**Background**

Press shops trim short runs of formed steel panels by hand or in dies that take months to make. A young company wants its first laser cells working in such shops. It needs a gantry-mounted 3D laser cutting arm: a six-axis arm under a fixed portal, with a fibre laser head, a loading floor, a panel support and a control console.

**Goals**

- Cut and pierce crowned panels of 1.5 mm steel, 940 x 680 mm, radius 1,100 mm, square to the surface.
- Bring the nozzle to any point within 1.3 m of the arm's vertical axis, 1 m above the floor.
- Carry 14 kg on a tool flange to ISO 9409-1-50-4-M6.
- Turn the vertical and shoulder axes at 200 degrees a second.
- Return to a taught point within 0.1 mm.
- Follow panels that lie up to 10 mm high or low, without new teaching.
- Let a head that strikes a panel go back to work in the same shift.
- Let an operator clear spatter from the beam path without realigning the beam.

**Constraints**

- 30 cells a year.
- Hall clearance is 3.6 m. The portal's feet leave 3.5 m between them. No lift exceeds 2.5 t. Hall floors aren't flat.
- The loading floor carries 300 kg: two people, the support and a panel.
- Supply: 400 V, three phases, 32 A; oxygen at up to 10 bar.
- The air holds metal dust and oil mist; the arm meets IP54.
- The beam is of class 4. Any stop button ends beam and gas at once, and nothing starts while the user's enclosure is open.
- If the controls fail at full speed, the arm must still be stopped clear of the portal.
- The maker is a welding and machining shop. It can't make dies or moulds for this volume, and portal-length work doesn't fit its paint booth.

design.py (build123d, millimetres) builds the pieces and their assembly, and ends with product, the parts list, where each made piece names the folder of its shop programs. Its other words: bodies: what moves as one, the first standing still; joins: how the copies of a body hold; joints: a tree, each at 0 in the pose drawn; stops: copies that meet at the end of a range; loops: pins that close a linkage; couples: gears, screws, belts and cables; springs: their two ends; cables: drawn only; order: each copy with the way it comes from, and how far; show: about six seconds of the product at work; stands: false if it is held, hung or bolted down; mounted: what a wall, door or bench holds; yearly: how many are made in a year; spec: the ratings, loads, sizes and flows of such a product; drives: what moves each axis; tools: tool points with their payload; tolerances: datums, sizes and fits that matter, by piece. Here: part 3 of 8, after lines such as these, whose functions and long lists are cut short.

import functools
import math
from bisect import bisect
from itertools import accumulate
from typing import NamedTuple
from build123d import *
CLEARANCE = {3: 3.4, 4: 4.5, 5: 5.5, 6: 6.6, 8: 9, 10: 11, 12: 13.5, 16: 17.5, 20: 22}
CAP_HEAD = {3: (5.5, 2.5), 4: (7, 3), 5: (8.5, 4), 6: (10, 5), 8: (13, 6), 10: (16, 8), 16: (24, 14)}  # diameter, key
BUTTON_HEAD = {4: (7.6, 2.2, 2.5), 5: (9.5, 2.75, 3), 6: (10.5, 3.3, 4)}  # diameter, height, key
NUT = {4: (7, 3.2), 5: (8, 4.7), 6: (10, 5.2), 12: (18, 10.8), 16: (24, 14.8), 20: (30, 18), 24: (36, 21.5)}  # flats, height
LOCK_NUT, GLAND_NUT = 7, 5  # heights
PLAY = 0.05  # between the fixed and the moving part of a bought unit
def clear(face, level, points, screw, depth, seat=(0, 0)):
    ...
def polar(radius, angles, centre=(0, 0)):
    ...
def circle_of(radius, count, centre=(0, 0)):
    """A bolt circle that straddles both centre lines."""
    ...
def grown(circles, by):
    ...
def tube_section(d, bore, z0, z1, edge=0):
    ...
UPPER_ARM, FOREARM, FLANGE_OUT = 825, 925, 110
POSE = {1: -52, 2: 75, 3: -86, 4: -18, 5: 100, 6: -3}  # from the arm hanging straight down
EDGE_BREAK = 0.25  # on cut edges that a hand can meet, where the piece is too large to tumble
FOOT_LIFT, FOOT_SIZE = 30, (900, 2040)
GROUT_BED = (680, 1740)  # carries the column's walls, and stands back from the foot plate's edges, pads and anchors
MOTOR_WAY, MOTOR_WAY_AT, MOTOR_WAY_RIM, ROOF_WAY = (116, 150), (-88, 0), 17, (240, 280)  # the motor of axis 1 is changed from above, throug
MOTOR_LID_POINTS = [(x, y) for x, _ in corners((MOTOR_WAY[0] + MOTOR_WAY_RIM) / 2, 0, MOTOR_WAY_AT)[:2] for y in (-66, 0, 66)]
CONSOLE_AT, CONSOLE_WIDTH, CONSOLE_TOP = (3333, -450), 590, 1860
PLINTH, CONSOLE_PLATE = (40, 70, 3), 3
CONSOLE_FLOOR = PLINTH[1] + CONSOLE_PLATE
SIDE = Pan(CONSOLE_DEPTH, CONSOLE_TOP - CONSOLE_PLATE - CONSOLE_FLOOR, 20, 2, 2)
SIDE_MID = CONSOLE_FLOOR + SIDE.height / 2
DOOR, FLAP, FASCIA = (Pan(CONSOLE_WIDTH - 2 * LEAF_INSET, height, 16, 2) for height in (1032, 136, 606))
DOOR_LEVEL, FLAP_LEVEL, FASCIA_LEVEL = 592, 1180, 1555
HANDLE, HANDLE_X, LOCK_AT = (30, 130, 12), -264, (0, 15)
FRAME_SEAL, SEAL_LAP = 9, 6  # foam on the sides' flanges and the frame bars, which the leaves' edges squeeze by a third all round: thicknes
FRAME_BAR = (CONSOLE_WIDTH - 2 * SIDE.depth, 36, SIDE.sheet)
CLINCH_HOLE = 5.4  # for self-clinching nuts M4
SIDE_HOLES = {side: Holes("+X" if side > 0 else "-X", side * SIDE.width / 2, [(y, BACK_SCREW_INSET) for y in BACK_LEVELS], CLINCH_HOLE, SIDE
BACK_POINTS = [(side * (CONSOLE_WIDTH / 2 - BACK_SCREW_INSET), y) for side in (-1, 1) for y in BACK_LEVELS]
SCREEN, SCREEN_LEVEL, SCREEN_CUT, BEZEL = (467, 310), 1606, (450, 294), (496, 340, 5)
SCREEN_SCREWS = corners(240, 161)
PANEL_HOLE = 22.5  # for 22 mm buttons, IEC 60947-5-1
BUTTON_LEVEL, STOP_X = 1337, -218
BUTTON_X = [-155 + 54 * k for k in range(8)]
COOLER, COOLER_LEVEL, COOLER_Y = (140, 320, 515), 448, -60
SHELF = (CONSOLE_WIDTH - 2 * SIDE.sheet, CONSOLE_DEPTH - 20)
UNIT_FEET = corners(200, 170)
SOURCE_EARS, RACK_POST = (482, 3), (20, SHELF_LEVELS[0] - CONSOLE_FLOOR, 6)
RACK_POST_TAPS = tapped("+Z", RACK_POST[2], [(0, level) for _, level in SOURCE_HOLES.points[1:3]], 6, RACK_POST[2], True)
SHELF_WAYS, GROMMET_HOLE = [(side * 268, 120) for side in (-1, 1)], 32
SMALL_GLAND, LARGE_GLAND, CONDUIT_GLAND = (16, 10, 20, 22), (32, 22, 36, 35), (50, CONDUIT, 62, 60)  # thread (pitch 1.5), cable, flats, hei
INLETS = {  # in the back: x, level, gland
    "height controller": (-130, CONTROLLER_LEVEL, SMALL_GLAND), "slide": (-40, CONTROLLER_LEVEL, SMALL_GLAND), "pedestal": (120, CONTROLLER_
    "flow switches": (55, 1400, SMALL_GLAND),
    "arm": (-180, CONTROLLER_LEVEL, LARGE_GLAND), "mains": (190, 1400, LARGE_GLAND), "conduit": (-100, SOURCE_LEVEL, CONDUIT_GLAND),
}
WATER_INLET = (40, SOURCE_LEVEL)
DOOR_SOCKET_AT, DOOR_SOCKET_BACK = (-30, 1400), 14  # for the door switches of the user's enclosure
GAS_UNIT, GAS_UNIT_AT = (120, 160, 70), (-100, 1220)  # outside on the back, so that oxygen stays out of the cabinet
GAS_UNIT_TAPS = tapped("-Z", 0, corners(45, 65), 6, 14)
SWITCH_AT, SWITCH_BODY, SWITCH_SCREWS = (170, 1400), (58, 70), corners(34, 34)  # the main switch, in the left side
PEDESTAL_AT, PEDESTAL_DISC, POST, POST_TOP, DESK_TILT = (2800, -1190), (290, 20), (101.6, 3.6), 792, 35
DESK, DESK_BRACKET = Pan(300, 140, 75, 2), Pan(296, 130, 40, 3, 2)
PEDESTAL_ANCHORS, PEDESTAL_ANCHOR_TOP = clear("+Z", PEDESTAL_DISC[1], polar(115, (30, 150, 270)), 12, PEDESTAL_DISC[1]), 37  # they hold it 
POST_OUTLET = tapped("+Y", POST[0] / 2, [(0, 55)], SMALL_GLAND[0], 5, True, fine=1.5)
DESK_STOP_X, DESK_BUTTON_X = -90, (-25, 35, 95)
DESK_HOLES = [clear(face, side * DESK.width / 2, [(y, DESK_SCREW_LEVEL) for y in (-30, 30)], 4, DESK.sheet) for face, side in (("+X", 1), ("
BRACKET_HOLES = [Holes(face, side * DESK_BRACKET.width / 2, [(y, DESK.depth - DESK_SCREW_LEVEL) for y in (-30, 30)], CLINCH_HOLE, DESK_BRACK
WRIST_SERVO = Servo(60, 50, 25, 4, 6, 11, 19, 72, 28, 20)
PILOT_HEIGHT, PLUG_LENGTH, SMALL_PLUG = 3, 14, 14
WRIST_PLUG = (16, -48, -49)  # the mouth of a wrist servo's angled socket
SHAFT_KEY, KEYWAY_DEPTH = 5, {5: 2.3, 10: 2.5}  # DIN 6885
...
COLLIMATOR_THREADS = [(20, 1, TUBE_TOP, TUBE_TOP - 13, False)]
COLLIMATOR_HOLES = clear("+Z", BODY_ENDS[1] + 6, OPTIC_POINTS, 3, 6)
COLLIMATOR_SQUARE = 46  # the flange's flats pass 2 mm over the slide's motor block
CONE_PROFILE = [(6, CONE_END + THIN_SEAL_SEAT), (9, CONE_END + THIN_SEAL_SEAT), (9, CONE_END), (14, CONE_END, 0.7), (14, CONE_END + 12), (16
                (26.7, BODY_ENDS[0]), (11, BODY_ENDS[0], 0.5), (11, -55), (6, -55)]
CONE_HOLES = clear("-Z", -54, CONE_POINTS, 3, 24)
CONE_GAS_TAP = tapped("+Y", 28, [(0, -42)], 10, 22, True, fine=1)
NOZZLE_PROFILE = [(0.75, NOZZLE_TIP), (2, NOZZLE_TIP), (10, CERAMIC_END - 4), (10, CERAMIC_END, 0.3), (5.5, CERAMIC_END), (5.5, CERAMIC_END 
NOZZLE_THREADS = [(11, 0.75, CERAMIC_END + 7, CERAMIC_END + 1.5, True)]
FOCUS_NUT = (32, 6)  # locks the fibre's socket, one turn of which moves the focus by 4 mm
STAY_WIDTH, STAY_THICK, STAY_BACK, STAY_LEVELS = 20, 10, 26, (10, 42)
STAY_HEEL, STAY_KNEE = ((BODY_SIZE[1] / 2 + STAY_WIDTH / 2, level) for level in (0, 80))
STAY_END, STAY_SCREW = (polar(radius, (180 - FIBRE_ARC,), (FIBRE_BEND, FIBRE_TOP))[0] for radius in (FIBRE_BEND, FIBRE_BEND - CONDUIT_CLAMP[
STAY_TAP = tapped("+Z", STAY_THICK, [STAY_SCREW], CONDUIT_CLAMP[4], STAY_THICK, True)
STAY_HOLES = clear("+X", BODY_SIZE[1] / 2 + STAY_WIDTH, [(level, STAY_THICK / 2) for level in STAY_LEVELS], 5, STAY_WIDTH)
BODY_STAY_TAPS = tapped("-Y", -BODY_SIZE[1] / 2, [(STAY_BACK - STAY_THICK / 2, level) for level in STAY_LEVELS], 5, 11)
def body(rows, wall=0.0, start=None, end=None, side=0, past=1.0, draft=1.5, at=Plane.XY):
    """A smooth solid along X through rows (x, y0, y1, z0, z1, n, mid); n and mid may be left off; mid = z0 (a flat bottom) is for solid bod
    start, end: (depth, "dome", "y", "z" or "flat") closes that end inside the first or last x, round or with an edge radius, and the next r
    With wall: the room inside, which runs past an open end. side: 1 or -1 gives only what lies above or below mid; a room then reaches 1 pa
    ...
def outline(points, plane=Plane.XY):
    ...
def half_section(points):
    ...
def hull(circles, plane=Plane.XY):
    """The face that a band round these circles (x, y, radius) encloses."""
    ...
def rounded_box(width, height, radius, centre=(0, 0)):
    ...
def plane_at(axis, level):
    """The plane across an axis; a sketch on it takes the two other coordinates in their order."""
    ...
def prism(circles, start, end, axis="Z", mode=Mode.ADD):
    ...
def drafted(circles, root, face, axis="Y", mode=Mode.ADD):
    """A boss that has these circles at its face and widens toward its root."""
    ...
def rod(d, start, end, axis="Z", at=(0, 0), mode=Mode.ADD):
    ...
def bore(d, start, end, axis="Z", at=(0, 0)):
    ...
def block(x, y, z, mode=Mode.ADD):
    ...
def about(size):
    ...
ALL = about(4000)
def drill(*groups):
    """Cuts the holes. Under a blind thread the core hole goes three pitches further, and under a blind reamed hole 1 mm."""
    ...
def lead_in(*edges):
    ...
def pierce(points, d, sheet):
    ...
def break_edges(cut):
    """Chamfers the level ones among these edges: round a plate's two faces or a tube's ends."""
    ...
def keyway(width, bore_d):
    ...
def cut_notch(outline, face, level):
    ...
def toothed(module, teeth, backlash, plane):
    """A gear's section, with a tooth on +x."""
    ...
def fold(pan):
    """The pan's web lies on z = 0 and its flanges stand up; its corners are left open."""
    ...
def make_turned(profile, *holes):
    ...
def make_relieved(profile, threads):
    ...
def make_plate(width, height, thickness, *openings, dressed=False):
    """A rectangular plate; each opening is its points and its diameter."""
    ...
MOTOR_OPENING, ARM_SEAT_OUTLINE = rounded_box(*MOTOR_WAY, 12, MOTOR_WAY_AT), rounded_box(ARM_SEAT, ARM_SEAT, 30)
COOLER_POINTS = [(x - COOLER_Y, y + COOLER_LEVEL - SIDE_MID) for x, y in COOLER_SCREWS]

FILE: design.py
def make_shelf():
    return make_plate(*SHELF, CONSOLE_PLATE, (UNIT_FEET, CLEARANCE[6]), (SHELF_WAYS, GROMMET_HOLE))


def make_rack_post():
    width, height, thickness = RACK_POST
    with BuildPart() as post:
        block(about(width), (0, height), (0, thickness))
        drill(RACK_POST_TAPS)
    return post.part


def make_frame_bar():
    return make_plate(*FRAME_BAR)


def make_frame_seal():
    with BuildPart() as seal:
        block(about(CONSOLE_WIDTH), (CONSOLE_FLOOR, CONSOLE_TOP), (0, FRAME_SEAL))
        for pan, level in ((DOOR, DOOR_LEVEL), (FLAP, FLAP_LEVEL), (FASCIA, FASCIA_LEVEL)):
            block(about(pan.width - 2 * SEAL_LAP), [level + z for z in about(pan.height - 2 * SEAL_LAP)], ALL, Mode.SUBTRACT)
    return seal.part


def make_left_side():
    with BuildPart() as side:
        fold(SIDE)
        switch = (SWITCH_AT[0], SWITCH_AT[1] - SIDE_MID)
        pierce([switch], SWITCH_BODY[0] + 2, SIDE.sheet)
        pierce([(switch[0] + x, switch[1] + y) for x, y in SWITCH_SCREWS], CLEARANCE[4], SIDE.sheet)
        drill(SIDE_HOLES[1])
    return side.part


def make_right_side():
    with BuildPart() as side:
        fold(SIDE)
        pierce(COOLER_POINTS, CLEARANCE[6], SIDE.sheet)
        for level in (-120, 120):  # air to and from the cooler
            prism(rounded_box(220, 130, 10, (-COOLER_Y, COOLER_LEVEL - SIDE_MID + level)), 0, SIDE.sheet, mode=Mode.SUBTRACT)
        drill(SIDE_HOLES[-1])
    return side.part


def on_the_back(x, level):
    return -x, level - SIDE_MID


def make_console_back():
    glands = [([on_the_back(x, level)], gland[0] + 0.5) for x, level, gland in INLETS.values()]
    gas_x, gas_y = on_the_back(*GAS_UNIT_AT)
    gas_unit = [([(gas_x, gas_y)], PANEL_HOLE), ([(gas_x + x, gas_y + y) for x, y in GAS_UNIT_TAPS.points], CLEARANCE[6])]
    return make_plate(CONSOLE_WIDTH, SIDE.height, SIDE.sheet, (BACK_POINTS, CLEARANCE[4]), ([on_the_back(*WATER_INLET)], GROMMET_HOLE), ([on_the_back(*DOOR_SOCKET_AT)], SMALL_GLAND[0] + 0.5), *glands, *gas_unit, dressed=True)


def make_door():
    with BuildPart() as door:
        fold(DOOR)
        pierce([(-HANDLE_X, 0)], PANEL_HOLE, DOOR.sheet)
    return door.part


def make_flap():
    with BuildPart() as flap:
        fold(FLAP)
        pierce([LOCK_AT], PANEL_HOLE, FLAP.sheet)
    return flap.part


def make_fascia():
    screen = SCREEN_LEVEL - FASCIA_LEVEL
    with BuildPart() as fascia:
        fold(FASCIA)
        prism(rounded_box(*SCREEN_CUT, 3, (0, screen)), 0, FASCIA.sheet, mode=Mode.SUBTRACT)
        pierce([(x, screen + y) for x, y in SCREEN_SCREWS], CLEARANCE[4], FASCIA.sheet)
        pierce([(-HANDLE_X, 0), *((-x, BUTTON_LEVEL - FASCIA_LEVEL) for x in (STOP_X, *BUTTON_X))], PANEL_HOLE, FASCIA.sheet)
    return fascia.part


def make_pedestal_disc():
    with BuildPart() as disc:
        rod(PEDESTAL_DISC[0], 0, PEDESTAL_DISC[1])
        break_edges(disc.edges())
        drill(PEDESTAL_ANCHORS)
    return disc.part


def make_post():
    d, wall = POST
    with BuildPart() as post:
        revolve(half_section(tube_section(d, d - 2 * wall, PEDESTAL_DISC[1], POST_TOP + d)), Axis.Z)
        split(bisect_by=Plane(Pos(0, 0, POST_TOP) * Rot(DESK_TILT, 0, 0)), keep=Keep.BOTTOM)
        drill(POST_OUTLET)
    return post.part


def make_desk_bracket():
    with BuildPart() as bracket:
        fold(DESK_BRACKET)
        pierce([(0, 0)], 60, DESK_BRACKET.sheet)
        drill(*BRACKET_HOLES)
    return bracket.part


def make_desk():
    bend = 2 * DESK.sheet
    with BuildPart() as flanges:  # dressed at their ends and rims
        fold(DESK)
        block(ALL, ALL, (ALL[0], bend), Mode.SUBTRACT)
        chamfer(flanges.edges().filter_by_position(Axis.Z, 2 * bend, DESK.depth + bend), EDGE_BREAK)
    with BuildPart() as desk:
        fold(DESK)
        block(ALL, ALL, (bend, ALL[1]), Mode.SUBTRACT)
        add(flanges.part)
        pierce([(x, 0) for x in (DESK_STOP_X, *DESK_BUTTON_X)], PANEL_HOLE, DESK.sheet)
        drill(*DESK_HOLES)
    return desk.part


# ---------------------------------------------------------------- the arm's castings
# Each has an outer body with its machining stock, and a core that runs out into its prints.

PRINT = 30
HATCH_OPENING = rounded_box(*HATCH, 12, (0, HATCH_LEVEL))


@functools.cache
def base_body():
    top = BASE_HEIGHT + STOCK
    lean = (top - BASE_FLANGE_HEIGHT) * math.tan(math.radians(DRAFT))
    with BuildPart() as casting:
        drafted(rounded_box(BASE_FLANGE, BASE_FLANGE, BASE_CORNER), -STOCK, BASE_FLANGE_HEIGHT, "Z")
        drafted([(0, 0, BASE_RADIUS - lean)], BASE_FLANGE_HEIGHT, top, "Z")
        fillet(casting.edges().filter_by(lambda edge: edge.is_closed).sort_by(Axis.Z)[0], 5)
        drafted(rounded_box(80, 2 * PAD_HALF + 8, 4, (PAD_FACE - STOCK + 40, 0)), BASE_FLANGE_HEIGHT, PAD_LEVELS[1], "Z")
        drafted([(0, 0, WELL / 2 - STOCK)], top, SEAT_1 + STOCK, "Z", Mode.SUBTRACT)
    return casting.part


@functools.cache
def base_core():
    with BuildPart() as core:
        drafted([(0, 0, BASE_ROOM)], -STOCK, SEAT_1 - SEAT_WALL, "Z")
        fillet(core.edges().sort_by(Axis.Z)[-1], 5)
        drafted(MOTOR_CORNERS, -STOCK, SEAT_1 - SEAT_WALL, "Z")
        drafted(rounded_box(80, 2 * PAD_HALF - 12, 4, (PAD_FACE + 54, 0)), -STOCK, PAD_LEVELS[1] - 16, "Z")
        drafted([(0, 0, BASE_ROOM + 17)], -STOCK, -STOCK - PRINT, "Z")
        drafted([(0, 0, MAIN.pilot / 2 - STOCK - 1)], SEAT_1 - SEAT_WALL, BASE_HEIGHT + PRINT, "Z")
        add(extrude(hull(grown(HATCH_OPENING, -STOCK), plane_at("X", -BASE_FLANGE / 2)), 40, (1, 0, 0), mode=Mode.PRIVATE) & base_body())
    return core.part


def make_base():
    with BuildPart() as base:
        add(base_body())
        add(base_core(), mode=Mode.SUBTRACT)
        block(ALL, ALL, (0, BASE_HEIGHT), Mode.INTERSECT)
        bore(WELL, SEAT_1, BASE_HEIGHT)
        bore(MAIN.pilot, SEAT_1 - SEAT_WALL, SEAT_1)
        block((ALL[0], PAD_FACE), ALL, (PAD_LEVELS[0], PAD_LEVELS[1] + 10), Mode.SUBTRACT)
        prism(HATCH_OPENING, PAD_FACE, PAD_FACE + 28, "X", Mode.SUBTRACT)
        for centre in circle_of(LAND_RADIUS, 4):
            bore(LAND, BASE_FEET.level, BASE_FLANGE_HEIGHT, at=centre)
        lands = base.edges().filter_by_position(Axis.Z, BASE_FEET.level - EDGE_BREAK, BASE_FEET.level + EDGE_BREAK)
        chamfer([edge for edge in lands if edge.geom_type != GeomType.CIRCLE or edge.radius < LAND / 3], EDGE_BREAK)  # where the lands run out at the flange's corners
        lead_in(BASE_LEAD_IN)
        cut_notch(RIM_NOTCH, "+Z", BASE_HEIGHT)
        drill(BASE_FEET, BASE_FOOT_DOWELS, BASE_SEAT_TAPS, BASE_SEAT_DOWEL, BASE_STOP_TAPS, BASE_STOP_DOWELS, BASE_HATCH_TAPS, BASE_BREATHER_TAP)
    return base.part


BOOM_PAD = [(x, BOOM_LEVEL, 13) for x in BOOM_SCREWS]
SHOULDER_DOG_SEAT, ARM_DOG_SEAT = [(STOP_RADIUS + x, y, r) for x, y, r in DOG_SEAT], [(y, STOP_RADIUS + x, r) for x, y, r in DOG_SEAT]

@functools.cache
def shoulder_body():
    top = SHOULDER_FACE + STOCK
    with BuildPart() as casting:
        add(body(SHOULDER_ROWS, end=SHOULDER_END, at=ALONG_Z))
        drafted([(*AXIS_2, SHOULDER_BOSS - 4)], 0, top)
        drafted(grown(SHOULDER_WINDOW, LID_RIM), 0, SHOULDER_LID_Y - STOCK)
        drafted(BOOM_PAD, -100, SHOULDER_LID_Y - STOCK)
        drafted([(*AXIS_2, WELL / 2 - STOCK)], top, SEAT_2 + STOCK, mode=Mode.SUBTRACT)
    return casting.part


@functools.cache
def shoulder_core():
    wall = SEAT_2 - SEAT_WALL
    with BuildPart() as core:
        add(body(SHOULDER_ROWS, SHOULDER_WALL, end=SHOULDER_END, at=ALONG_Z))
        block(ALL, (SHOULDER_LID_Y + 24, wall), (SHOULDER_FOOT + SHOULDER_FLOOR, ALL[1]), Mode.INTERSECT)
        prism(SHOULDER_WINDOW, SHOULDER_LID_Y - STOCK, wall, "Y")
        drafted(grown(SHOULDER_WINDOW, -1), SHOULDER_LID_Y - STOCK, SHOULDER_LID_Y - STOCK - PRINT)
        drafted([(*AXIS_2, MAIN.pilot / 2 - STOCK - 1)], wall, OUTPUT_Y + PRINT)
    return core.part


def make_shoulder():
    with BuildPart() as shoulder:
        add(shoulder_body())
        add(shoulder_core(), mode=Mode.SUBTRACT)
        block(ALL, (SHOULDER_LID_Y, SHOULDER_FACE), (SHOULDER_FOOT, ALL[1]), Mode.INTERSECT)
        bore(MAIN.carrier, SHOULDER_FOOT, SHOULDER_FOOT + PILOT_HEIGHT)
        bore(TUBE_WAY, SHOULDER_FOOT, SHOULDER_FOOT + SHOULDER_FLOOR)
        bore(MAIN.tube_seal[0], SHOULDER_FOOT, SHOULDER_FOOT + PILOT_HEIGHT + MAIN.tube_seal[1])
        prism(SHOULDER_DOG_SEAT, SHOULDER_FOOT, SHOULDER_DOG_TAPS.level, mode=Mode.SUBTRACT)
        bore(WELL, SEAT_2, OUTPUT_Y, "Y", AXIS_2)
        bore(MAIN.pilot, SEAT_2 - SEAT_WALL, SEAT_2, "Y", AXIS_2)
        lead_in(SHOULDER_SEAT_LEAD_IN, *SHOULDER_FOOT_LEAD_INS)
        cut_notch(RIM_NOTCH, "-Z", SHOULDER_FOOT)
        cut_notch(SHOULDER_NOTCH, "+Y", SHOULDER_FACE)
        drill(SHOULDER_FOOT_TAPS, SHOULDER_FOOT_DOWEL, SHOULDER_DOG_TAPS, SHOULDER_SEAT_TAPS, SHOULDER_SEAT_DOWEL, SHOULDER_STOP_TAPS, SHOULDER_STOP_DOWELS, SHOULDER_LID_TAPS, SHOULDER_BOOM_TAPS)
    return shoulder.part


@functools.cache
def upper_arm_body():
    with BuildPart() as casting:
        add(body(ARM_ROWS, at=ALONG_Z, **ARM_ENDS))
        for place, radius, face in ARM_BOSSES:
            drafted([(0, place, radius)], ARM_PARTING, face - STOCK)
        drafted(grown(ARM_WINDOW, LID_RIM), ARM_PARTING, ARM_LID_Y + STOCK)
        drafted([(0, UPPER_ARM, ELBOW_WELL / 2 - STOCK)], ARM_BOSSES[1][2] - STOCK, OUTPUT_Y - PILOT_HEIGHT - STOCK, mode=Mode.SUBTRACT)
    return casting.part


@functools.cache
def upper_arm_core():
    rim = ARM_LID_Y - 20
    with BuildPart() as ribs:
        for place in FEED_RIBS:
            block(ALL, ALL, (place - FEED_WIDTH / 2, place + FEED_WIDTH / 2))
        add(body(ARM_ROWS, FEED_WALL, at=ALONG_Z, **ARM_ENDS), mode=Mode.SUBTRACT)
    with BuildPart() as core:
        add(body(ARM_ROWS, ARM_WALL, at=ALONG_Z, **ARM_ENDS))
        add(ribs.part, mode=Mode.SUBTRACT)
        block(ALL, (0, rim - 1), ALL, Mode.INTERSECT)
        for place, radius in ARM_HUBS:
            drafted([(0, place, radius)], 130, HUB_TOP, mode=Mode.SUBTRACT)
            drafted([(0, place, TUBE_WAY / 2 - STOCK - 1)], HUB_TOP, 125)
        drafted([(0, ANCHOR, ANCHOR_BOSS / 2)], 130, ANCHOR_TOP + STOCK, mode=Mode.SUBTRACT)
        drafted(grown(ARM_DOG_SEAT, 6), 130, DOG_PAD_TOP, mode=Mode.SUBTRACT)
        drafted([(-CLIP[3] / 2, CLIP_AT, 24)], 130, CLIP_PAD_TOP, mode=Mode.SUBTRACT)
        prism(ARM_WINDOW, rim - 20, ARM_LID_Y + STOCK, "Y")
        drafted(grown(ARM_WINDOW, -1), ARM_LID_Y + STOCK, ARM_LID_Y + STOCK + PRINT)
    return core.part


def make_upper_arm():
    with BuildPart() as arm:
        add(upper_arm_body())
        add(upper_arm_core(), mode=Mode.SUBTRACT)
        block(ALL, (0, ARM_LID_Y), ALL, Mode.INTERSECT)
        for (place, radius, face), drive, seal_seat, mark in zip(ARM_BOSSES, (MAIN, ELBOW), ARM_SEAL_SEATS, ARM_NOTCHES):
            bore(2 * radius + 10, 0, face, "Y", (0, place))
            bore(drive.carrier, face, OUTPUT_Y, "Y", (0, place))
            bore(TUBE_WAY, face, HUB_TOP, "Y", (0, place))
            bore(drive.tube_seal[0], face, seal_seat, "Y", (0, place))
            cut_notch(mark, "-Y", face)
        bore(ELBOW_WELL, 0, OUTPUT_Y - PILOT_HEIGHT, "Y", (0, UPPER_ARM))
        bore(ANCHOR_BOSS + 10, ANCHOR_TOP, ANCHOR_TOP + 10, "Y", (0, ANCHOR))
        prism(ARM_DOG_SEAT, 0, ARM_DOG_TAPS.level, "Y", Mode.SUBTRACT)
        lead_in(*ARM_LEAD_INS)
        drill(ARM_ROOT_TAPS, ARM_END_TAPS, *ARM_DOWELS, ARM_DOG_TAPS, ARM_ANCHOR_HOLE, ARM_CLIP_TAP, ARM_LID_TAPS)
    return arm.part


@functools.cache
def elbow_body():
    with BuildPart() as casting:
        add(body(ELBOW_ROWS, start=ELBOW_START, at=ALONG_Z))
        drafted([(0, 0, ELBOW_BOSS - 3)], 0, SEAT_3 + STOCK)
        drafted(grown(ELBOW_WINDOW, LID_RIM), 0, ELBOW_LID_Y - STOCK)
    return casting.part


@functools.cache
def elbow_core():
    wall = SEAT_3 - SEAT_WALL + SEAM
    with BuildPart() as core:
        add(body(ELBOW_ROWS, ELBOW_WALL, start=ELBOW_START, at=ALONG_Z))
        block(ALL, (ELBOW_LID_Y + 18, wall), (ALL[0], NECK - NECK_WALL), Mode.INTERSECT)
        prism(ELBOW_WINDOW, ELBOW_LID_Y - STOCK, wall, "Y")
        drafted(grown(ELBOW_WINDOW, -1), ELBOW_LID_Y - STOCK, ELBOW_LID_Y - STOCK - PRINT)
        drafted([(0, 0, ELBOW.pilot / 2 - STOCK - 1)], wall, SEAT_3 + PRINT)
        rod(ROLL_BARREL - 2 * STOCK, 0, NECK + PRINT)
    return core.part


def make_elbow():
    with BuildPart() as elbow:
        add(elbow_body())
        add(elbow_core(), mode=Mode.SUBTRACT)
        block(ALL, (ELBOW_LID_Y, SEAT_3), (ALL[0], NECK), Mode.INTERSECT)
        bore(ELBOW.pilot, SEAT_3 - SEAT_WALL, SEAT_3, "Y")
        bore(ROLL_BARREL, NECK - NECK_WALL - SEAM, NECK)
        lead_in(ELBOW_SEAT_LEAD_IN, NECK_LEAD_IN)
        cut_notch(ELBOW_NOTCH, "+Y", SEAT_3)
        cut_notch(NECK_NOTCH, "+Z", NECK)
        drill(ELBOW_SEAT_TAPS, ELBOW_SEAT_DOWEL, ELBOW_NECK_TAPS, ELBOW_NECK_DOWEL, ELBOW_LID_TAPS)
    return elbow.part


@functools.cache
def forearm_body():
    return body(FOREARM_ROWS, at=ALONG_Z)


@functools.cache
def forearm_core():
    root, end = CUP_TOP + FOREARM_FLANGE, FOREARM_END - FOREARM_FLANGE - SEAM
    with BuildPart() as core:
        add(body(FOREARM_ROWS, FOREARM_WALL, at=ALONG_Z))
        block(ALL, ALL, (root, end), Mode.INTERSECT)
        rod(FOREARM_PILOT - 2 * STOCK, CUP_TOP - 2 * PRINT, root)
        rod(FOREARM_MOUTH, end, FOREARM_END + 2 * PRINT)
        prism(MOTOR_SLOT, end, FOREARM_END + 2 * PRINT)
    return core.part


def make_forearm():
    with BuildPart() as forearm:
        add(forearm_body())
        add(forearm_core(), mode=Mode.SUBTRACT)
        block(ALL, ALL, (CUP_TOP, FOREARM_END), Mode.INTERSECT)
        bore(FOREARM_PILOT, CUP_TOP, CUP_TOP + FOREARM_FLANGE)
        lead_in(FOREARM_LEAD_IN)
        drill(FOREARM_ROOT_TAPS, FOREARM_ROOT_DOWEL, FOREARM_END_TAPS, FOREARM_DOWEL_HOLES)
    return forearm.part


# ---------------------------------------------------------------- covers and gaskets


def lid_holes(drive):
    return clear("+Z", LID_HEIGHT, lid_points(drive), 5, LID_HEIGHT, (10.5, LID_HEIGHT - LID_SEAT))


def make_lid(drive):
    rim = grown(window(drive), LID_RIM)
    with BuildPart() as lid:
        loft([hull(grown(rim, -inset), plane_at("Z", z)) for z, inset in ((0, 0), (5, 0.5), (9.5, 4), (12.5, 11), (LID_HEIGHT, 22))])
        prism(window(drive), 0, LID_HEIGHT - 6, mode=Mode.SUBTRACT)
        drill(lid_holes(drive))
    return lid.part


def make_gasket(opening, rim, points):
    with BuildPart() as gasket:
        prism(grown(opening, rim), 0, GASKET)
        prism(opening, 0, GASKET, mode=Mode.SUBTRACT)
        pierce(points, CLEARANCE[5], GASKET)
    return gasket.part


def make_shoulder_lid():
    return make_lid(MAIN)


def make_elbow_lid():
    return make_lid(ELBOW)


def make_shoulder_gasket():
    return make_gasket(window(MAIN), LID_RIM, lid_points(MAIN))


def make_elbow_gasket():
    return make_gasket(window(ELBOW), LID_RIM, lid_points(ELBOW))


def make_arm_gasket():
    return make_gasket(ARM_WINDOW, LID_RIM, ARM_LID_POINTS)


def make_hatch_gasket():
    return make_gasket(rounded_box(*HATCH, 12), HATCH_RIM, HATCH_POINTS)


def make_motor_gasket():
    return make_gasket(MOTOR_OPENING, MOTOR_WAY_RIM, MOTOR_LID_POINTS)


def make_flat_lid(opening, rim, points):
    with BuildPart() as lid:
        prism(grown(opening, rim), 0, LID_SHEET)
        break_edges(lid.edges())
        pierce(points, CLEARANCE[5], LID_SHEET)
    return lid.part


def make_arm_lid():
    return make_flat_lid(ARM_WINDOW, LID_RIM, ARM_LID_POINTS)


def make_motor_lid():
    return make_flat_lid(MOTOR_OPENING, MOTOR_WAY_RIM, MOTOR_LID_POINTS)


def make_hatch():
    with BuildPart() as hatch:
        prism(grown(rounded_box(*HATCH, 12), HATCH_RIM), 0, HATCH_SHEET)
        prism(rounded_box(*SOCKET, 2, SOCKET_AT), 0, HATCH_SHEET, mode=Mode.SUBTRACT)
        pierce(HATCH_POINTS, CLEARANCE[5], HATCH_SHEET)
        pierce(SWITCH_POINTS, PANEL_HOLE, HATCH_SHEET)
        drill(HATCH_SOCKET_TAPS, HATCH_INLET_TAP, HATCH_STANDOFFS)
    return hatch.part


def make_brake_board():
    return make_plate(*BOARD, (BOARD_POINTS, 3.2))


# ---------------------------------------------------------------- made parts of the drives


def make_spur(spur, key=0, tap=None):
    with BuildPart() as gear:
        revolve(half_section(spur.blank()), Axis.Z)
        extrude(toothed(spur.module, spur.teeth, spur.backlash(), plane_at("Z", spur.z_hub)), spur.z1 - spur.z_hub, dir=(0, 0, 1), mode=Mode.INTERSECT)
        if key:
            keyway(key, spur.bore)
        if tap:
            drill(tap)
    return gear.part


def make_wheel(drive):
    return make_spur(drive.wheel, WHEEL_KEY)


def make_pinion(drive):
    return make_spur(drive.pinion, SHAFT_KEY, drive.pinion_tap())


def make_gear_case(drive, *more_holes):
    with BuildPart() as case:
        prism(drive.outline(), drive.floor(), -drive.back)
        rod(drive.race - 0.04, -drive.back, PILOT_HEIGHT - drive.back)
        for d, x, start, end in drive.gear_case_bores():
            bore(d, start, end, at=(x, 0))
        for edges in drive.gear_case_lead_ins():
            lead_in(*edges)
        drill(drive.gear_case_holes(), drive.motor_taps(), drive.tube_taps(), drive.dowel_seats(), drive.plug_tap(), *more_holes)
    return case.part


def make_main_tube():
    """The fixed cable tube of axis 2; its hexagon carries the balancer's crank."""
    end = MAIN.tube[3]
    with BuildPart() as tube:
        revolve(half_section(MAIN_TUBE_PROFILE), Axis.Z)
        with BuildSketch(plane_at("Z", end)):
            Circle(CRANK_HEX)
            RegularPolygon((CRANK_HEX - 0.06) / 2, 6, major_radius=False, mode=Mode.SUBTRACT)
        extrude(amount=-HEX_LENGTH, mode=Mode.SUBTRACT)
        drill(MAIN.tube_holes(), MAIN.dowel_holes(), TUBE_END_TAPS)
    return tube.part


def make_base_tube():
    return make_turned(BASE_TUBE_PROFILE, MAIN.tube_holes(), MAIN.dowel_holes())


def make_elbow_tube():
    return make_turned(ELBOW.tube_profile(), ELBOW.tube_holes(), ELBOW.dowel_holes())


def make_stop(size):
    with BuildPart() as stop:
        with BuildSketch():
            with BuildLine(mode=Mode.PRIVATE) as middle:
                CenterArc((-STOP_RADIUS, 0), STOP_RADIUS, -STOP_ARC, 2 * STOP_ARC)
            SlotArc(middle.line.edge(), STOP_WIDTH)
        extrude(amount=STOP_HEIGHT)
        for side in (-1, 1):  # all but the blade is cut down to the foot
            with Locations(size.buffer(side) * Pos(0, side * (STOP_RADIUS - BUFFER[2]) / 2, BUFFER[0])):
                Box(STOP_RADIUS, STOP_RADIUS, 2 * BUFFER[0], mode=Mode.SUBTRACT)
        drill(STOP_BLOCK_HOLES, size.dowel_holes())
    return stop.part


def make_stop_block():
    return make_stop(BASE_STOP)


def make_shoulder_stop():
    return make_stop(SHOULDER_STOP)


def make_stop_dog():
    with BuildPart() as dog:
        extrude(outline(STOP_BLADE), DOG_HEIGHT, dir=(0, 0, 1))
        block(ALL, ALL, (-DOG_FOOT, 0))
        prism(grown(DOG_SEAT, -DOG_PLAY), *ALL, mode=Mode.INTERSECT)
        drill(DOG_HOLES)
    return dog.part


def make_buffer():
    return make_turned(tube_section(*BUFFER[:2], *about(BUFFER[2])))


def make_crank():
    with BuildPart() as crank:
        prism(CRANK_OUTLINE, 0, CRANK_THICK)
        rod(CRANK_BOSS, 0, CRANK_EYE, at=CRANK_PIN_HOLE.points[0])
        with BuildSketch():
            RegularPolygon(CRANK_HEX / 2, 6, major_radius=False, rotation=30)
        extrude(amount=CRANK_THICK, mode=Mode.SUBTRACT)
        drill(CRANK_PIN_HOLE)
    return crank.part


def make_crank_ring():
    return make_turned(CRANK_RING, CRANK_RING_HOLES)


def make_crank_pin():
    return make_turned(CRANK_PIN, PIN_TAP)


def make_anchor_pin():
    return make_turned(ANCHOR_PIN, PIN_TAP)


def make_spring_can():
    return make_turned(CAN_PROFILE)


def make_can_cap():
    return make_relieved(CAP_PROFILE, CAP_THREADS)


def make_can_gland():
    return make_relieved(GLAND_PROFILE, GLAND_THREADS)


def make_spring_rod():
    return make_relieved(ROD_PROFILE, ROD_THREADS)


def make_piston():
    return make_turned(PISTON_PROFILE, PISTON_TAP)


def pin_span(angle):
    """From the anchor to the crank pin, with axis 2 at that angle."""
    return math.sqrt(ANCHOR**2 + CRANK_RADIUS**2 + 2 * ANCHOR * CRANK_RADIUS * math.cos(math.radians(angle)))


PIN_SPAN = pin_span(POSE[2])
SPRING_START = PIN_SPAN - ROD_LENGTH + PISTON
SPRING_FITTED = CAN_END - CAN_FLOOR - SPRING_START


def make_balancer_spring():
    return make_turned(tube_section(SPRING_OUTER, SPRING_OUTER - 2 * SPRING_WIRE, 0, SPRING_FITTED))


def make_roll_housing():
    return make_turned(ROLL_HOUSING_PROFILE, ROLL_HOUSING_HOLES, *ROLL_HOUSING_DOWELS, ROLL_CASE_TAPS, ROLL_BRAKE_TAPS, ROLL_RETAINER_TAPS, ROLL_LEAD_HOLE)


def make_roll_retainer():
    outside, inside, thickness = ROLL_RETAINER
    return make_turned(tube_section(outside, inside, 0, thickness), ROLL_RETAINER_HOLES)


def make_flatted(profile, flats, *holes):
    with BuildPart() as shaft:
        revolve(half_section(profile), Axis.Z)
        for height, start, end in flats:
            block((height, ALL[1]), ALL, (start, end), Mode.SUBTRACT)
        drill(*holes)
    return shaft.part


def make_roll_shaft():
    return make_flatted(ROLL_SHAFT_PROFILE, ROLL_FLATS)


def make_forearm_cup():
    with BuildPart() as cup:
        revolve(half_section(CUP_PROFILE), Axis.Z)
        cut_notch(NECK_NOTCH, "-Z", NECK + SEAM)
        drill(ROLL_OUTPUT_HOLES, CUP_HOLES, *CUP_DOWELS)
    return cup.part


def make_roll_tube():
    return make_turned(ROLL_TUBE_PROFILE)

# ---------------------------------------------------------------- pieces of the wrist


def make_fork():
    with BuildPart() as fork:
        with BuildSketch(Plane.XZ):
            with BuildLine():
                Polyline((0, WRIST_RADIUS), (0, FORK_BACK), (WRIST_RADIUS, FORK_BACK), (WRIST_RADIUS, 0))
                CenterArc((0, 0), WRIST_RADIUS, 0, 90)
            make_face()
        revolve(axis=Axis.Z)
        prism(rounded_box(FORK_GAP, 4 * WRIST_RADIUS, FORK_FILLET, (0, FORK_ROOT + 2 * WRIST_RADIUS)), *ALL, "X", Mode.SUBTRACT)
        for side, belt_way in zip((1, -1), BELT_WAYS):
            prism(belt_way, FORK_BACK, BELT_WAY_END, mode=Mode.SUBTRACT)
            for d, floor in CAP_BORES:
                bore(d, side * floor, side * WRIST_RADIUS, "Y")
        for d, start, end in LINE_BORES:
            bore(d, start, end, "Y")
        for scallop in FORK_SCALLOPS:
            prism(scallop, WRIST_BOLT_SEAT, WRIST_RADIUS, mode=Mode.SUBTRACT)
        lead_in(*FORK_LEAD_INS[0], *FORK_LEAD_INS[1])
        drill(*FORK_SPOT_FACES[0], *FORK_SPOT_FACES[1])
        drill(FORK_HOLES, FORK_BOLT_WAYS, FORK_DOWEL_HOLES, FORK_PLATE_TAPS, FORK_CASE_HOLES, FORK_SLEEVE_TAPS, FORK_ZERO_PIN, *FORK_CAP_TAPS)
    return fork.part


def make_cheek_cap():
    return make_turned(CHEEK_CAP_PROFILE, CHEEK_CAP_HOLES)


def make_motor_plate():
    with BuildPart() as plate:
        revolve(half_section(PLATE_PROFILE), Axis.Z)
        for belt_way in BELT_WAYS:
            prism(belt_way, PLATE_BACK, FORK_BACK, mode=Mode.SUBTRACT)
        drill(PLATE_BOLT_HOLES, PLATE_DOWEL_HOLES, PLATE_SCREW_HOLES, PLATE_SIDE_HOLES)
    return plate.part


SIDE_OPENING = rounded_box(*SIDE_WINDOW[:2], 10, (0, SIDE_WINDOW[2]))


def make_side_plate():
    with BuildPart() as plate:
        block(about(2 * MOTOR_FACE), (SIDE_PLATE_END, PLATE_BACK), (0, SIDE_PLATE))
        prism(SIDE_OPENING, 0, SIDE_PLATE, mode=Mode.SUBTRACT)
        drill(SIDE_END_TAPS, *SIDE_EDGE_TAPS, SIDE_CLIP_TAP)
    return plate.part


def make_motor_slide():
    length, width, thickness = MOTOR_SLIDE
    with BuildPart() as slide:
        prism(rounded_box(length, width, 3), 0, thickness)
        bore(WRIST_SERVO.pilot + 0.2, 0, thickness)
        for x, y in SLIDE_SCREWS:
            prism([(x + way * SLIDE_TRAVEL, y, CLEARANCE[4] / 2) for way in (-1, 1)], 0, thickness, mode=Mode.SUBTRACT)
        drill(MOTOR_SLIDE_TAPS)
    return slide.part


TILT_RELIEF = TILT_REDUCER + 3


def make_tilting_body():
    with BuildPart() as piece:
        rod(2 * TILT_HALF, *TILT_SIDES, "Y")
        block(about(2 * TILT_HALF), TILT_SIDES, (0, NOSE_END))
        bore(TILT_RELIEF, TILT_FACE, TILT_SIDES[1], "Y")
        rod(TILT_PILOT - 0.04, TILT_FACE, TILT_FACE + SPIGOT, "Y")
        bore(SLEEVE_NOSE, *ALL, "Y")
        bore(SLEEVE, TILT_SIDES[0], -SLEEVE_STEP, "Y")
        bore(SLEEVE_NOSE, 0, NOSE_END)
        bore(SLEEVE, SLEEVE_STEP, NOSE_END)
        bore(NOSE_PILOT, NOSE_END - PILOT_HEIGHT - 0.5, NOSE_END)
        for edges in TILT_LEAD_INS.values():
            lead_in(*edges)
        drill(TILT_OUTPUT_HOLES, *TILT_SLEEVE_TAPS, TILT_PLUG_TAP, TILT_NOSE_TAPS, ZERO_PIN)
    return piece.part


def make_sleeve(profile, groove, holes):
    with BuildPart() as sleeve:
        revolve(half_section(profile), Axis.Z)
        revolve(half_section(tube_section(SLEEVE + 1, *groove)), Axis.Z, mode=Mode.SUBTRACT)
        drill(holes)
    return sleeve.part


def make_input_sleeve():
    return make_sleeve(INPUT_SLEEVE_PROFILE, INPUT_SLEEVE_GROOVE, INPUT_SLEEVE_HOLES)


def make_wrist_sleeve():
    return make_sleeve(WRIST_SLEEVE_PROFILE, WRIST_SLEEVE_GROOVE, WRIST_SLEEVE_HOLES)


def make_input_shaft():
    return make_flatted(INPUT_SHAFT_PROFILE, INPUT_FLATS, SHAFT_TAP, INPUT_TAP)


def make_mitre_shaft():
    return make_flatted(MITRE_SHAFT_PROFILE, MITRE_FLATS, SHAFT_TAP)


def make_tool_flange():
    return make_turned(FLANGE_PROFILE, FLANGE_TAPS, FLANGE_DOWEL_HOLE, FLANGE_HOLES, FLANGE_CLOCK_HOLE)


# ---------------------------------------------------------------- pieces of the cutting head


def make_tool_adapter():
    return make_turned(ADAPTER_PROFILE, ADAPTER_HOLES, ADAPTER_DOWEL_HOLE, ADAPTER_TAPS)


def make_head_body():
    with BuildPart() as piece:
        block(about(BODY_SIZE[0]), about(BODY_SIZE[1]), BODY_ENDS)
        for d, start, end in BODY_BORES:
            bore(d, start, end)
        prism(DRAWER_WAY, BODY_ENDS[0], BODY_ENDS[0] + DRAWER[1], mode=Mode.SUBTRACT)
        lead_in(BODY_LEAD_IN)
        drill(BODY_HOLES, BODY_WATER, *BODY_WATER_TAPS, *BODY_TAPS, BODY_PINS, *CENTRING_TAPS, BODY_DRAWER_TAP, BODY_AMPLIFIER_TAPS, BODY_STAY_TAPS)
    return piece.part


DRAWER_FLOOR = BODY_ENDS[0] + PLAY


def make_window_drawer():
    front = -BODY_SIZE[0] / 2
    with BuildPart() as drawer:
        rod(DRAWER[0], DRAWER_FLOOR, DRAWER_TOP)
        block((front, 0), about(DRAWER[0]), (DRAWER_FLOOR, DRAWER_TOP))
        block((DRAWER_HOLE.level, front), about(DRAWER[0]), (DRAWER_FLOOR, BODY_ENDS[0] + DRAWER_FRONT[1]))
        for d, floor in DRAWER_BORES:
            bore(d, floor, DRAWER_TOP)
        bore(DRAWER_SEAL[0], DRAWER_FLOOR, BODY_ENDS[0] + DRAWER_SEAL[1])
        lead_in(DRAWER_LEAD_IN)
        drill(DRAWER_HOLE, DRAWER_TAP)
    return drawer.part


def make_collimator_tube():
    with BuildPart() as tube:
        revolve(half_section(COLLIMATOR_PROFILE), Axis.Z)
        block(about(COLLIMATOR_SQUARE), about(COLLIMATOR_SQUARE), ALL, Mode.INTERSECT)
        drill(COLLIMATOR_HOLES)
    return tube.part


def make_conduit_stay():
    with BuildPart() as stay:
        prism([(*point, STAY_WIDTH / 2) for point in (STAY_HEEL, STAY_KNEE)], 0, STAY_THICK)
        prism([(*point, STAY_WIDTH / 2) for point in (STAY_KNEE, STAY_TAP.points[0], STAY_END)], 0, STAY_THICK)
        break_edges(stay.edges())
        drill(STAY_HOLES, STAY_TAP)
    return stay.part


def make_nozzle():
    return make_relieved(NOZZLE_PROFILE, NOZZLE_THREADS)


def make_nozzle_cone():
    return make_turned(CONE_PROFILE, CONE_HOLES, CONE_PIN_HOLES, CONE_GAS_TAP)


# ---------------------------------------------------------------- standard parts


def hexagon(flats, start, end, mode=Mode.ADD):
    extrude(outline(polar(flats / math.sqrt(3), range(0, 360, 60)), plane_at("Z", start)), end - start, dir=(0, 0, 1), mode=mode)


def shank(d, length):
    return [(0, -length), (d / 2, -length, min(0.6, 0.12 * d)), (d / 2, 0)]


@functools.cache
def cap_screw(d, length):
    head, key = CAP_HEAD[d]
    with BuildPart() as screw:
        revolve(half_section([*shank(d, length), (head / 2, 0), (head / 2, d, 0.1 * d), (0, d)]), Axis.Z)
        hexagon(key, 0.45 * d, d, Mode.SUBTRACT)
    return screw.part


@functools.cache
def button_screw(d, length):
    head, height, key = BUTTON_HEAD[d]
    with BuildPart() as screw:
        revolve(half_section([*shank(d, length), (head / 2, 0), (head / 2, 0.15 * height), (0.43 * head, 0.5 * height), (0.22 * head, height), (0, height)]), Axis.Z)
        hexagon(key, 0.4 * height, height, Mode.SUBTRACT)
    return screw.part


@functools.cache
def set_screw(d, length):
    with BuildPart() as screw:
        revolve(half_section([*shank(d, length), (0, 0)]), Axis.Z)
        hexagon(d / 2, -0.39 * length, 0, Mode.SUBTRACT)
    return screw.part


def hex_bolt(d, length):
    with BuildPart() as bolt:
        revolve(half_section([*shank(d, length), (0, 0)]), Axis.Z)
        hexagon(NUT[d][0], 0, 0.625 * d)
    return bolt.part


@functools.cache
def nut(d):
    flats, height = NUT[d]
    with BuildPart() as piece:
        hexagon(flats, 0, height)
        bore(d, 0, height)
    return piece.part


@functools.cache
def lock_nut():
    """M6, with a nylon ring."""
    with BuildPart() as piece:
        hexagon(NUT[6][0], 0, NUT[6][1])
        rod(9.4, 0, LOCK_NUT)
        bore(6, 0, LOCK_NUT)
    return piece.part


def clinch_nut():
    return make_turned([(2, -0.9), (CLINCH_HOLE / 2, -0.9), (CLINCH_HOLE / 2, 0), (3.95, 0), (3.95, 2), (2, 2)])


def blind_standoff():
    return make_turned([(1.5, 0), (2.1, 0), (2.1, BOARD_STAND), (0, BOARD_STAND), (0, 9), (1.5, 9)])


def make_floor_anchor(d, below, above):
    """What stands above the floor; the length that is set in the concrete is left off."""
    return make_turned([(0, -below), (d / 2, -below), (d / 2, above, 0.6), (0, above)])


def make_grout():
    with BuildPart() as bed:
        prism(rounded_box(*GROUT_BED, 20), 0, FOOT_LIFT)
    return bed.part


def focus_nut():
    d, height = FOCUS_NUT
    with BuildPart() as piece:
        add(ring(d, COLLIMATOR_THREADS[0][0], 0, height))
        with PolarLocations(d / 2, 4):
            Box(4, 4, 2 * height, mode=Mode.SUBTRACT)
    return piece.part


@functools.cache
def ring(d, inside, start, end):
    return make_turned(tube_section(d, inside, start, end))


def dowel(d, length):
    return make_turned(tube_section(d, 0, 0, length, 0.6))


def diamond_pin(d, length):
    """Its round half is pressed in. The other half bears on two lands, at +y and -y."""
    across, land, ridges = d - DIAMOND_PLAY, DIAMOND_LAND * d, DIAMOND_RIDGES * d
    tip, shank = across / 2 * ridges / (ridges - land), (d + DIAMOND_TIGHT) / 2
    with BuildPart() as pin:
        with BuildSketch(Plane.XY.offset(length / 2)):
            Polygon((ridges / 2, 0), (0, tip), (-ridges / 2, 0), (0, -tip), align=None)
        extrude(amount=length / 2)
        revolve(half_section(tube_section(across, 0, 0, length, 0.6)), Axis.Z, mode=Mode.INTERSECT)
        revolve(half_section([(0, 0), (shank, 0, 0.6), (shank, length / 2), (0, length / 2)]), Axis.Z)
    return pin.part


@functools.cache
def inner_ring(bearing):
    inside, outside, width = bearing
    return ring(inside + 0.32 * (outside - inside), inside, 0, width)


@functools.cache
def outer_ring(bearing):
    """With the balls and their seals."""
    inside, outside, width = bearing
    low, high = (inside + 0.32 * (outside - inside)) / 2 + PLAY, (inside + 0.68 * (outside - inside)) / 2
    return make_turned([(low, 0.3), (high, 0.3), (high, 0), (outside / 2, 0), (outside / 2, width), (high, width), (high, width - 0.3), (low, width - 0.3)])


@functools.cache
def flanged_ring():
    """The outer ring of a shaft's bearing; its flanged face is z = 0."""
    with BuildPart() as piece:
        add(outer_ring(SHAFT_BEARING))
        add(ring(BEARING_FLANGE[0], SHAFT_BEARING[1] - 1, 0, BEARING_FLANGE[1]))
    return piece.part


def knurled_screw():
    return make_turned([*shank(4, 10), (8, 0, 0.5), (8, 3.5, 0.5), (0, 3.5)])


def spring_plunger():
    """Its pin is pushed half way in."""
    d, length = CENTRING_SCREW
    with BuildPart() as plunger:
        revolve(half_section([(0, -length), (1.2, -length, 0.5), (1.2, 1.5 - length), (d / 2, 1.5 - length, 0.4), (d / 2, 0), (0, 0)]), Axis.Z)
        hexagon(1.5, -2, 0, Mode.SUBTRACT)
    return plunger.part


def o_ring(inside, cord):
    with BuildPart() as piece:
        Torus((inside + cord) / 2, cord / 2)
    return piece.part


# ---------------------------------------------------------------- bought units of the arm


def servo_plug(servo):
    """Where the hybrid lead plugs in, and the way it leaves: large motors have it on the side, the wrist's angled there, and the slide's at the rear."""
    if servo.frame > WRIST_SERVO.frame:
        return (0, -servo.frame / 2 - PLUG_LENGTH, 20 - servo.stator), (0, -1, 0)
    if servo is WRIST_SERVO:
        return WRIST_PLUG, (1, 0, 0)
    return (0, 0, -servo.length() - PLUG_LENGTH), (0, 0, -1)


def rotor_profile(servo, play=0):
    """Shaft, magnet core, brake disc and resolver rotor; with play, the room that they turn in."""
    shaft, brake = servo.shaft / 2 + play, -servo.stator - servo.brake / 2
    drums = [(0.16, 6 - servo.length(), -servo.stator - servo.brake - 3), (0.36, brake - 2, brake + 2), (0.27, 10 - servo.stator, -servo.flange - 8)]
    points = [(0, 4 - servo.length() - play), (shaft, 4 - servo.length() - play)]
    for share, start, end in drums:
        radius = share * servo.frame + 6 * play
        points += [(shaft, start - play), (radius, start - play), (radius, end + play), (shaft, end + play)]
    return [*points, (shaft, servo.reach, 0.5), (0, servo.reach)]


@functools.cache
def make_stator(servo):
    with BuildPart() as stator:
        prism(rounded_box(servo.frame, servo.frame, servo.frame / 2 - servo.bolts), -servo.flange, 0)
        rod(servo.pilot - 0.04, 0, PILOT_HEIGHT)
        rod(servo.frame - 1, -servo.stator, 0)
        (x, y, z), way = servo_plug(servo)
        if way[1]:
            rod(20, y, 0, "Y", (0, z))
        if way[0]:
            rod(SMALL_PLUG - 2, y, 0, "Y", (0, z))
            rod(SMALL_PLUG, -SMALL_PLUG / 2, x, "X", (y, z))
        revolve(half_section(rotor_profile(servo, PLAY)), Axis.Z, mode=Mode.SUBTRACT)
        drill(servo.holes())
    return stator.part


@functools.cache
def make_rotor(servo):
    radius = servo.shaft / 2
    with BuildPart() as rotor:
        revolve(half_section(rotor_profile(servo)), Axis.Z)
        if servo.frame > WRIST_SERVO.frame:
            block((0, radius + 2), about(SHAFT_KEY), (servo.reach - 24, servo.reach - 2))
        else:
            block((radius - 1, radius), ALL, (servo.reach - 16, servo.reach), Mode.SUBTRACT)
    return rotor.part


@functools.cache
def make_brake(servo):
    with BuildPart() as brake:
        rod(servo.frame - 2, -servo.stator - servo.brake, -servo.stator)
        revolve(half_section(rotor_profile(servo, PLAY)), Axis.Z, mode=Mode.SUBTRACT)
    return brake.part


@functools.cache
def make_resolver(servo):
    with BuildPart() as resolver:
        revolve(half_section(tube_section(servo.frame - 4, 0, -servo.length(), -servo.stator - servo.brake, 1.5)), Axis.Z)
        (_, _, z), way = servo_plug(servo)
        if way[2]:
            rod(16, z, -servo.length())
        revolve(half_section(rotor_profile(servo, PLAY)), Axis.Z, mode=Mode.SUBTRACT)
    return resolver.part


def main_bearing_levels(drive):
    return 8 - drive.back, drive.front - 30


MAIN_BEARING_WIDTH = 14


@functools.cache
def make_reducer_case(drive):
    low, high = main_bearing_levels(drive)
    race, pins = drive.race / 2, drive.race / 2 - 6
    return make_turned([
        (race, -drive.back, 0.5), (drive.pilot / 2 - 0.02, -drive.back, 1), (drive.pilot / 2 - 0.02, 0), (drive.flange / 2, 0, 0.5), (drive.flange / 2, drive.flange_height, 0.5),
        (drive.pilot / 2, drive.flange_height), (drive.pilot / 2, drive.front - 6, 1), (race, drive.front - 6), (race, high), (pins, high), (pins, low + MAIN_BEARING_WIDTH), (race, low + MAIN_BEARING_WIDTH),
    ], drive.case_holes(), drive.case_dowel(), drive.rear_taps())


@functools.cache
def make_reducer_carrier(drive):
    low, high = main_bearing_levels(drive)
    outside, rear, sleeve = drive.carrier / 2 - 0.02, 6 - drive.back, drive.bearing[0] / 2 + PLAY
    discs = drive.race / 2 - 6 - PLAY
    return make_turned([
        (sleeve, rear), (outside, rear), (outside, low + MAIN_BEARING_WIDTH + PLAY), (discs, low + MAIN_BEARING_WIDTH + PLAY), (discs, high - PLAY), (outside, high - PLAY),
        (outside, drive.front, 0.5), (drive.tube[0] / 2 + PLAY, drive.front, 1), (drive.tube[0] / 2 + PLAY, 10 + PLAY), (sleeve, 10 + PLAY),
    ], drive.output_holes(), drive.carrier_dowel())


@functools.cache
def make_reducer_input(drive):
    wheel, radius, inside = drive.wheel, drive.bearing[0] / 2, drive.tube[0] / 2 + 1
    end, collar = wheel.z_hub - drive.bearing[2], 6 - drive.back - PLAY
    with BuildPart() as sleeve:
        revolve(half_section([(inside, end), (radius, end, 0.5), (radius, wheel.z1), (radius + 4, wheel.z1), (radius + 4, collar), (radius, collar), (radius, 10), (inside, 10)]), Axis.Z)
        block((radius - 2, radius + 2.2), about(WHEEL_KEY), (wheel.z0 + 1, wheel.z1))
    return sleeve.part


def make_main_bearing(drive):
    return ring(drive.race, drive.carrier + PLAY, 0, MAIN_BEARING_WIDTH)


def make_lip_seal(outside, inside, start, end):
    lip = inside / 2
    return make_turned([(lip, start), (lip + 2, start), (lip + 2, end - 2), (outside / 2 - 2, end - 2), (outside / 2 - 2, start), (outside / 2, start), (outside / 2, end), (lip + 1, end), (lip, start + 2)])


def make_reducer_seal(drive):
    return make_lip_seal(drive.race, drive.carrier, drive.front - 14, drive.front - 6)


def make_tube_seal(drive):
    outside, width = drive.tube_seal
    return make_lip_seal(outside, drive.tube[0] - 0.04, 0, width)


def make_roll_liner():
    """The tube's mouth is z = 0."""
    outside, seat = LINER
    with BuildPart() as liner:
        revolve(half_section([(ROLL_TUBE_BODY - 0.03, -seat), (outside / 2, -seat), (outside / 2, 5), (ROLL_TUBE[1] / 2, 5), (ROLL_TUBE[1] / 2, 0), (ROLL_TUBE_BODY - 0.03, 0)]), Axis.Z)
        fillet(liner.edges().group_by(Axis.Z)[-1].sort_by(SortBy.RADIUS)[0], 4)
    return liner.part


def make_junction():
    """With the plugs that sit in it."""
    with BuildPart() as junction:
        prism(rounded_box(*JUNCTION[:2], 4), 0, JUNCTION[2])
        for side in (-1, 1):
            for row in (-1, 0, 1):
                rod(SMALL_PLUG, JUNCTION[2], JUNCTION[2] + PLUG_LENGTH, at=(side * JUNCTION_PORTS[0], row * JUNCTION_PORTS[1]))
        drill(JUNCTION_HOLES)
    return junction.part


def make_grip(tube, leads):
    """A slit rubber insert in a tube's mouth, which is z = 0. Each lead is its place and its diameter."""
    with BuildPart() as grip:
        revolve(half_section([(0, -3), (tube / 2 + 4, -3), (tube / 2 + 4, 0), (tube / 2 + 0.2, 0), (tube / 2 + 0.2, 10, 1), (0, 10)]), Axis.Z)
        for at, d in leads:
            bore(d, *ALL, at=at)
    return grip.part


def make_clip(inside, outside, width, foot, screw):
    """It stands on z = 0, with its screw at the origin."""
    with BuildPart() as clip:
        rod(outside, *about(width), "Y", (foot, outside / 2))
        block((-screw - 2, foot), about(width), (0, 2))
        bore(inside, *about(width), "Y", (foot, outside / 2))
        bore(CLEARANCE[screw], 0, 2)
    return clip.part


def make_battery_inlet():
    return make_turned([*shank(12, 14), (8, 0), (8, 3, 0.5), (7, 3), (7, 12, 1), (0, 12)])


def make_breather():
    return make_turned([*shank(20, 14), (15, 0), (15, 4), (24, 4, 1), (24, 20, 5), (0, 20)])


def make_rod_end():
    """Its pin lies along y and its shank, tapped M16, along z."""
    head, reach = ROD_END[2:]
    with BuildPart() as end:
        rod(head, *about(15), "Y")
        rod(22, head / 2 - 5, reach)
        Sphere(ROD_END_BALL / 2 + PLAY, rotation=(90, 0, 0), mode=Mode.SUBTRACT)
        bore(16, reach - 28, reach)
    return end.part


def make_rod_end_ball():
    pin, width = ROD_END[:2]
    with BuildPart() as ball:
        Sphere(ROD_END_BALL / 2)
        rod(ROD_END[2], *about(width), mode=Mode.INTERSECT)
        bore(pin, *about(width))
    return ball.part


def make_roll_case():
    outside, base = ROLL_REDUCER / 2, ROLL_FLANGE_TOP
    return make_turned([(22.5 + PLAY, base - 3), (ROLL_PILOT / 2 - 0.02, base - 3, 0.5), (ROLL_PILOT / 2 - 0.02, base), (outside, base, 0.5), (outside, ROLL_CASE_TOP, 0.5),
                        (60, ROLL_CASE_TOP), (60, base + 8), (ROLL_SEAL[1] / 2, base + 8), (ROLL_SEAL[1] / 2, ROLL_SEAL_LEVELS[0]), (22.5 + PLAY, ROLL_SEAL_LEVELS[0])], ROLL_CASE_HOLES, ROLL_CASE_DOWEL)


def make_roll_output():
    base, seal = ROLL_FLANGE_TOP + 8 + PLAY, ROLL_SEAL_LEVELS[1] + ROLL_SEAL[2]
    return make_turned([(41, base), (52, base), (52, ROLL_CASE_TOP + PLAY), (ROLL_OUTPUT / 2 - 0.02, ROLL_CASE_TOP + PLAY), (ROLL_OUTPUT / 2 - 0.02, CUP_FLOOR, 0.5), (14, CUP_FLOOR),
                        (14, 180), (22.5 + PLAY, 180), (22.5 + PLAY, seal), (ROLL_SEAL[1] / 2, seal), (ROLL_SEAL[1] / 2, 172), (41, 172)], ROLL_OUTPUT_TAPS, ROLL_OUTPUT_DOWEL)


def make_cross_roller():
    return ring(120, 104 + 2 * PLAY, ROLL_FLANGE_TOP + 8, ROLL_CASE_TOP - ROLL_OUTPUT_SEAL[2])


def make_roll_seal(size):
    inside, outside, width = size
    return make_lip_seal(outside, inside, 0, width)


def make_wave_generator():
    height, start, end = ROLL_FLATS[1]
    base = ROLL_FLANGE_TOP + 8 + PLAY
    with BuildPart() as generator:
        revolve(half_section([(17, ROLL_HUB), (22.5, ROLL_HUB), (22.5, base), (41 - PLAY, base), (41 - PLAY, 172 - PLAY), (22.5, 172 - PLAY), (22.5, 179), (13, 179), (13, end), (17, end)]), Axis.Z)
        block((height + 0.02, 18), about(16), (start, end))
        drill(*ROLL_HUB_TAPS)
    return generator.part

def make_roll_stator():
    outside, inside, start, end = ROLL_STATOR
    return make_turned([(inside / 2 + 3, start), (outside / 2 - 0.02, start), (outside / 2 - 0.02, end - 4), (outside / 2 - 3, end - 4), (outside / 2 - 3, end), (inside / 2 + 3, end), (inside / 2, end - 4), (inside / 2, start + 4)])


def make_roll_brake():
    (d, low, spigot), recess = ROLL_BRAKE, ROLL_RESOLVER[2] / 2
    return make_turned([(20, low + SPIGOT), (recess, low + SPIGOT), (recess, low), (d / 2, low), (d / 2, ROLL_BACK), (spigot / 2 - 0.01, ROLL_BACK), (spigot / 2 - 0.01, ROLL_BACK + SPIGOT - 0.3, 0.3),
                        (20, ROLL_BACK + SPIGOT - 0.3), (20, 80 + PLAY), (30, 80 + PLAY), (30, 74 - PLAY), (20, 74 - PLAY)], ROLL_BRAKE_HOLES, ROLL_RESOLVER_TAPS)


def make_roll_brake_disc():
    with BuildPart() as disc:
        revolve(half_section([(16, 66), (20 - PLAY, 66), (20 - PLAY, 74), (29, 74), (29, 80), (16, 80)]), Axis.Z)
        block((ROLL_FLATS[0][0] + 0.02, 17), about(13), (66, 80))
    return disc.part


def make_roll_resolver():
    (d, low, spigot), top = ROLL_RESOLVER, ROLL_BRAKE[1]
    return make_turned([(21, low), (d / 2, low), (d / 2, top), (spigot / 2 - 0.01, top), (spigot / 2 - 0.01, top + SPIGOT - 0.3, 0.3), (21, top + SPIGOT - 0.3)], ROLL_RESOLVER_HOLES)


def make_roll_resolver_rotor():
    with BuildPart() as rotor:
        revolve(half_section(tube_section(41.4, 32, ROLL_RESOLVER[1] + 1, ROLL_BRAKE[1] - 1)), Axis.Z)
    return rotor.part


def make_tilt_case():
    outside = TILT_REDUCER / 2
    return make_turned([(46, TILT_FACE + 2), (outside, TILT_FACE + 2, 0.5), (outside, CHEEK, 0.5), (SLEEVE / 2, CHEEK, 0.5), (SLEEVE / 2, CHEEK - 4), (46, CHEEK - 4)], TILT_CASE_TAPS)


def make_tilt_output():
    return make_turned(tube_section(76, TILT_PILOT, TILT_FACE, CHEEK - 4 - PLAY, 0.3), TILT_OUTPUT_TAPS)


def hub_bore():
    """A bore with a flat for a shaft's end, which comes in at z = 0, and a well for its washer."""
    with BuildSketch() as section:
        Circle(SHAFT_END / 2)
        split(bisect_by=Plane.YZ.offset(SHAFT_FLAT + 0.02), keep=Keep.BOTTOM)
    extrude(section.sketch, HUB_LENGTH, mode=Mode.SUBTRACT)
    bore(SHAFT_END, 0, 1)
    bore(HUB_WELL, HUB_LENGTH, ALL[1])


def make_wrist_generator(d):
    with BuildPart() as generator:
        rod(SHAFT_SEAL[0] - 1, 0, 1)
        rod(d - 2 * PLAY, 1, 12)
        hub_bore()
    return generator.part
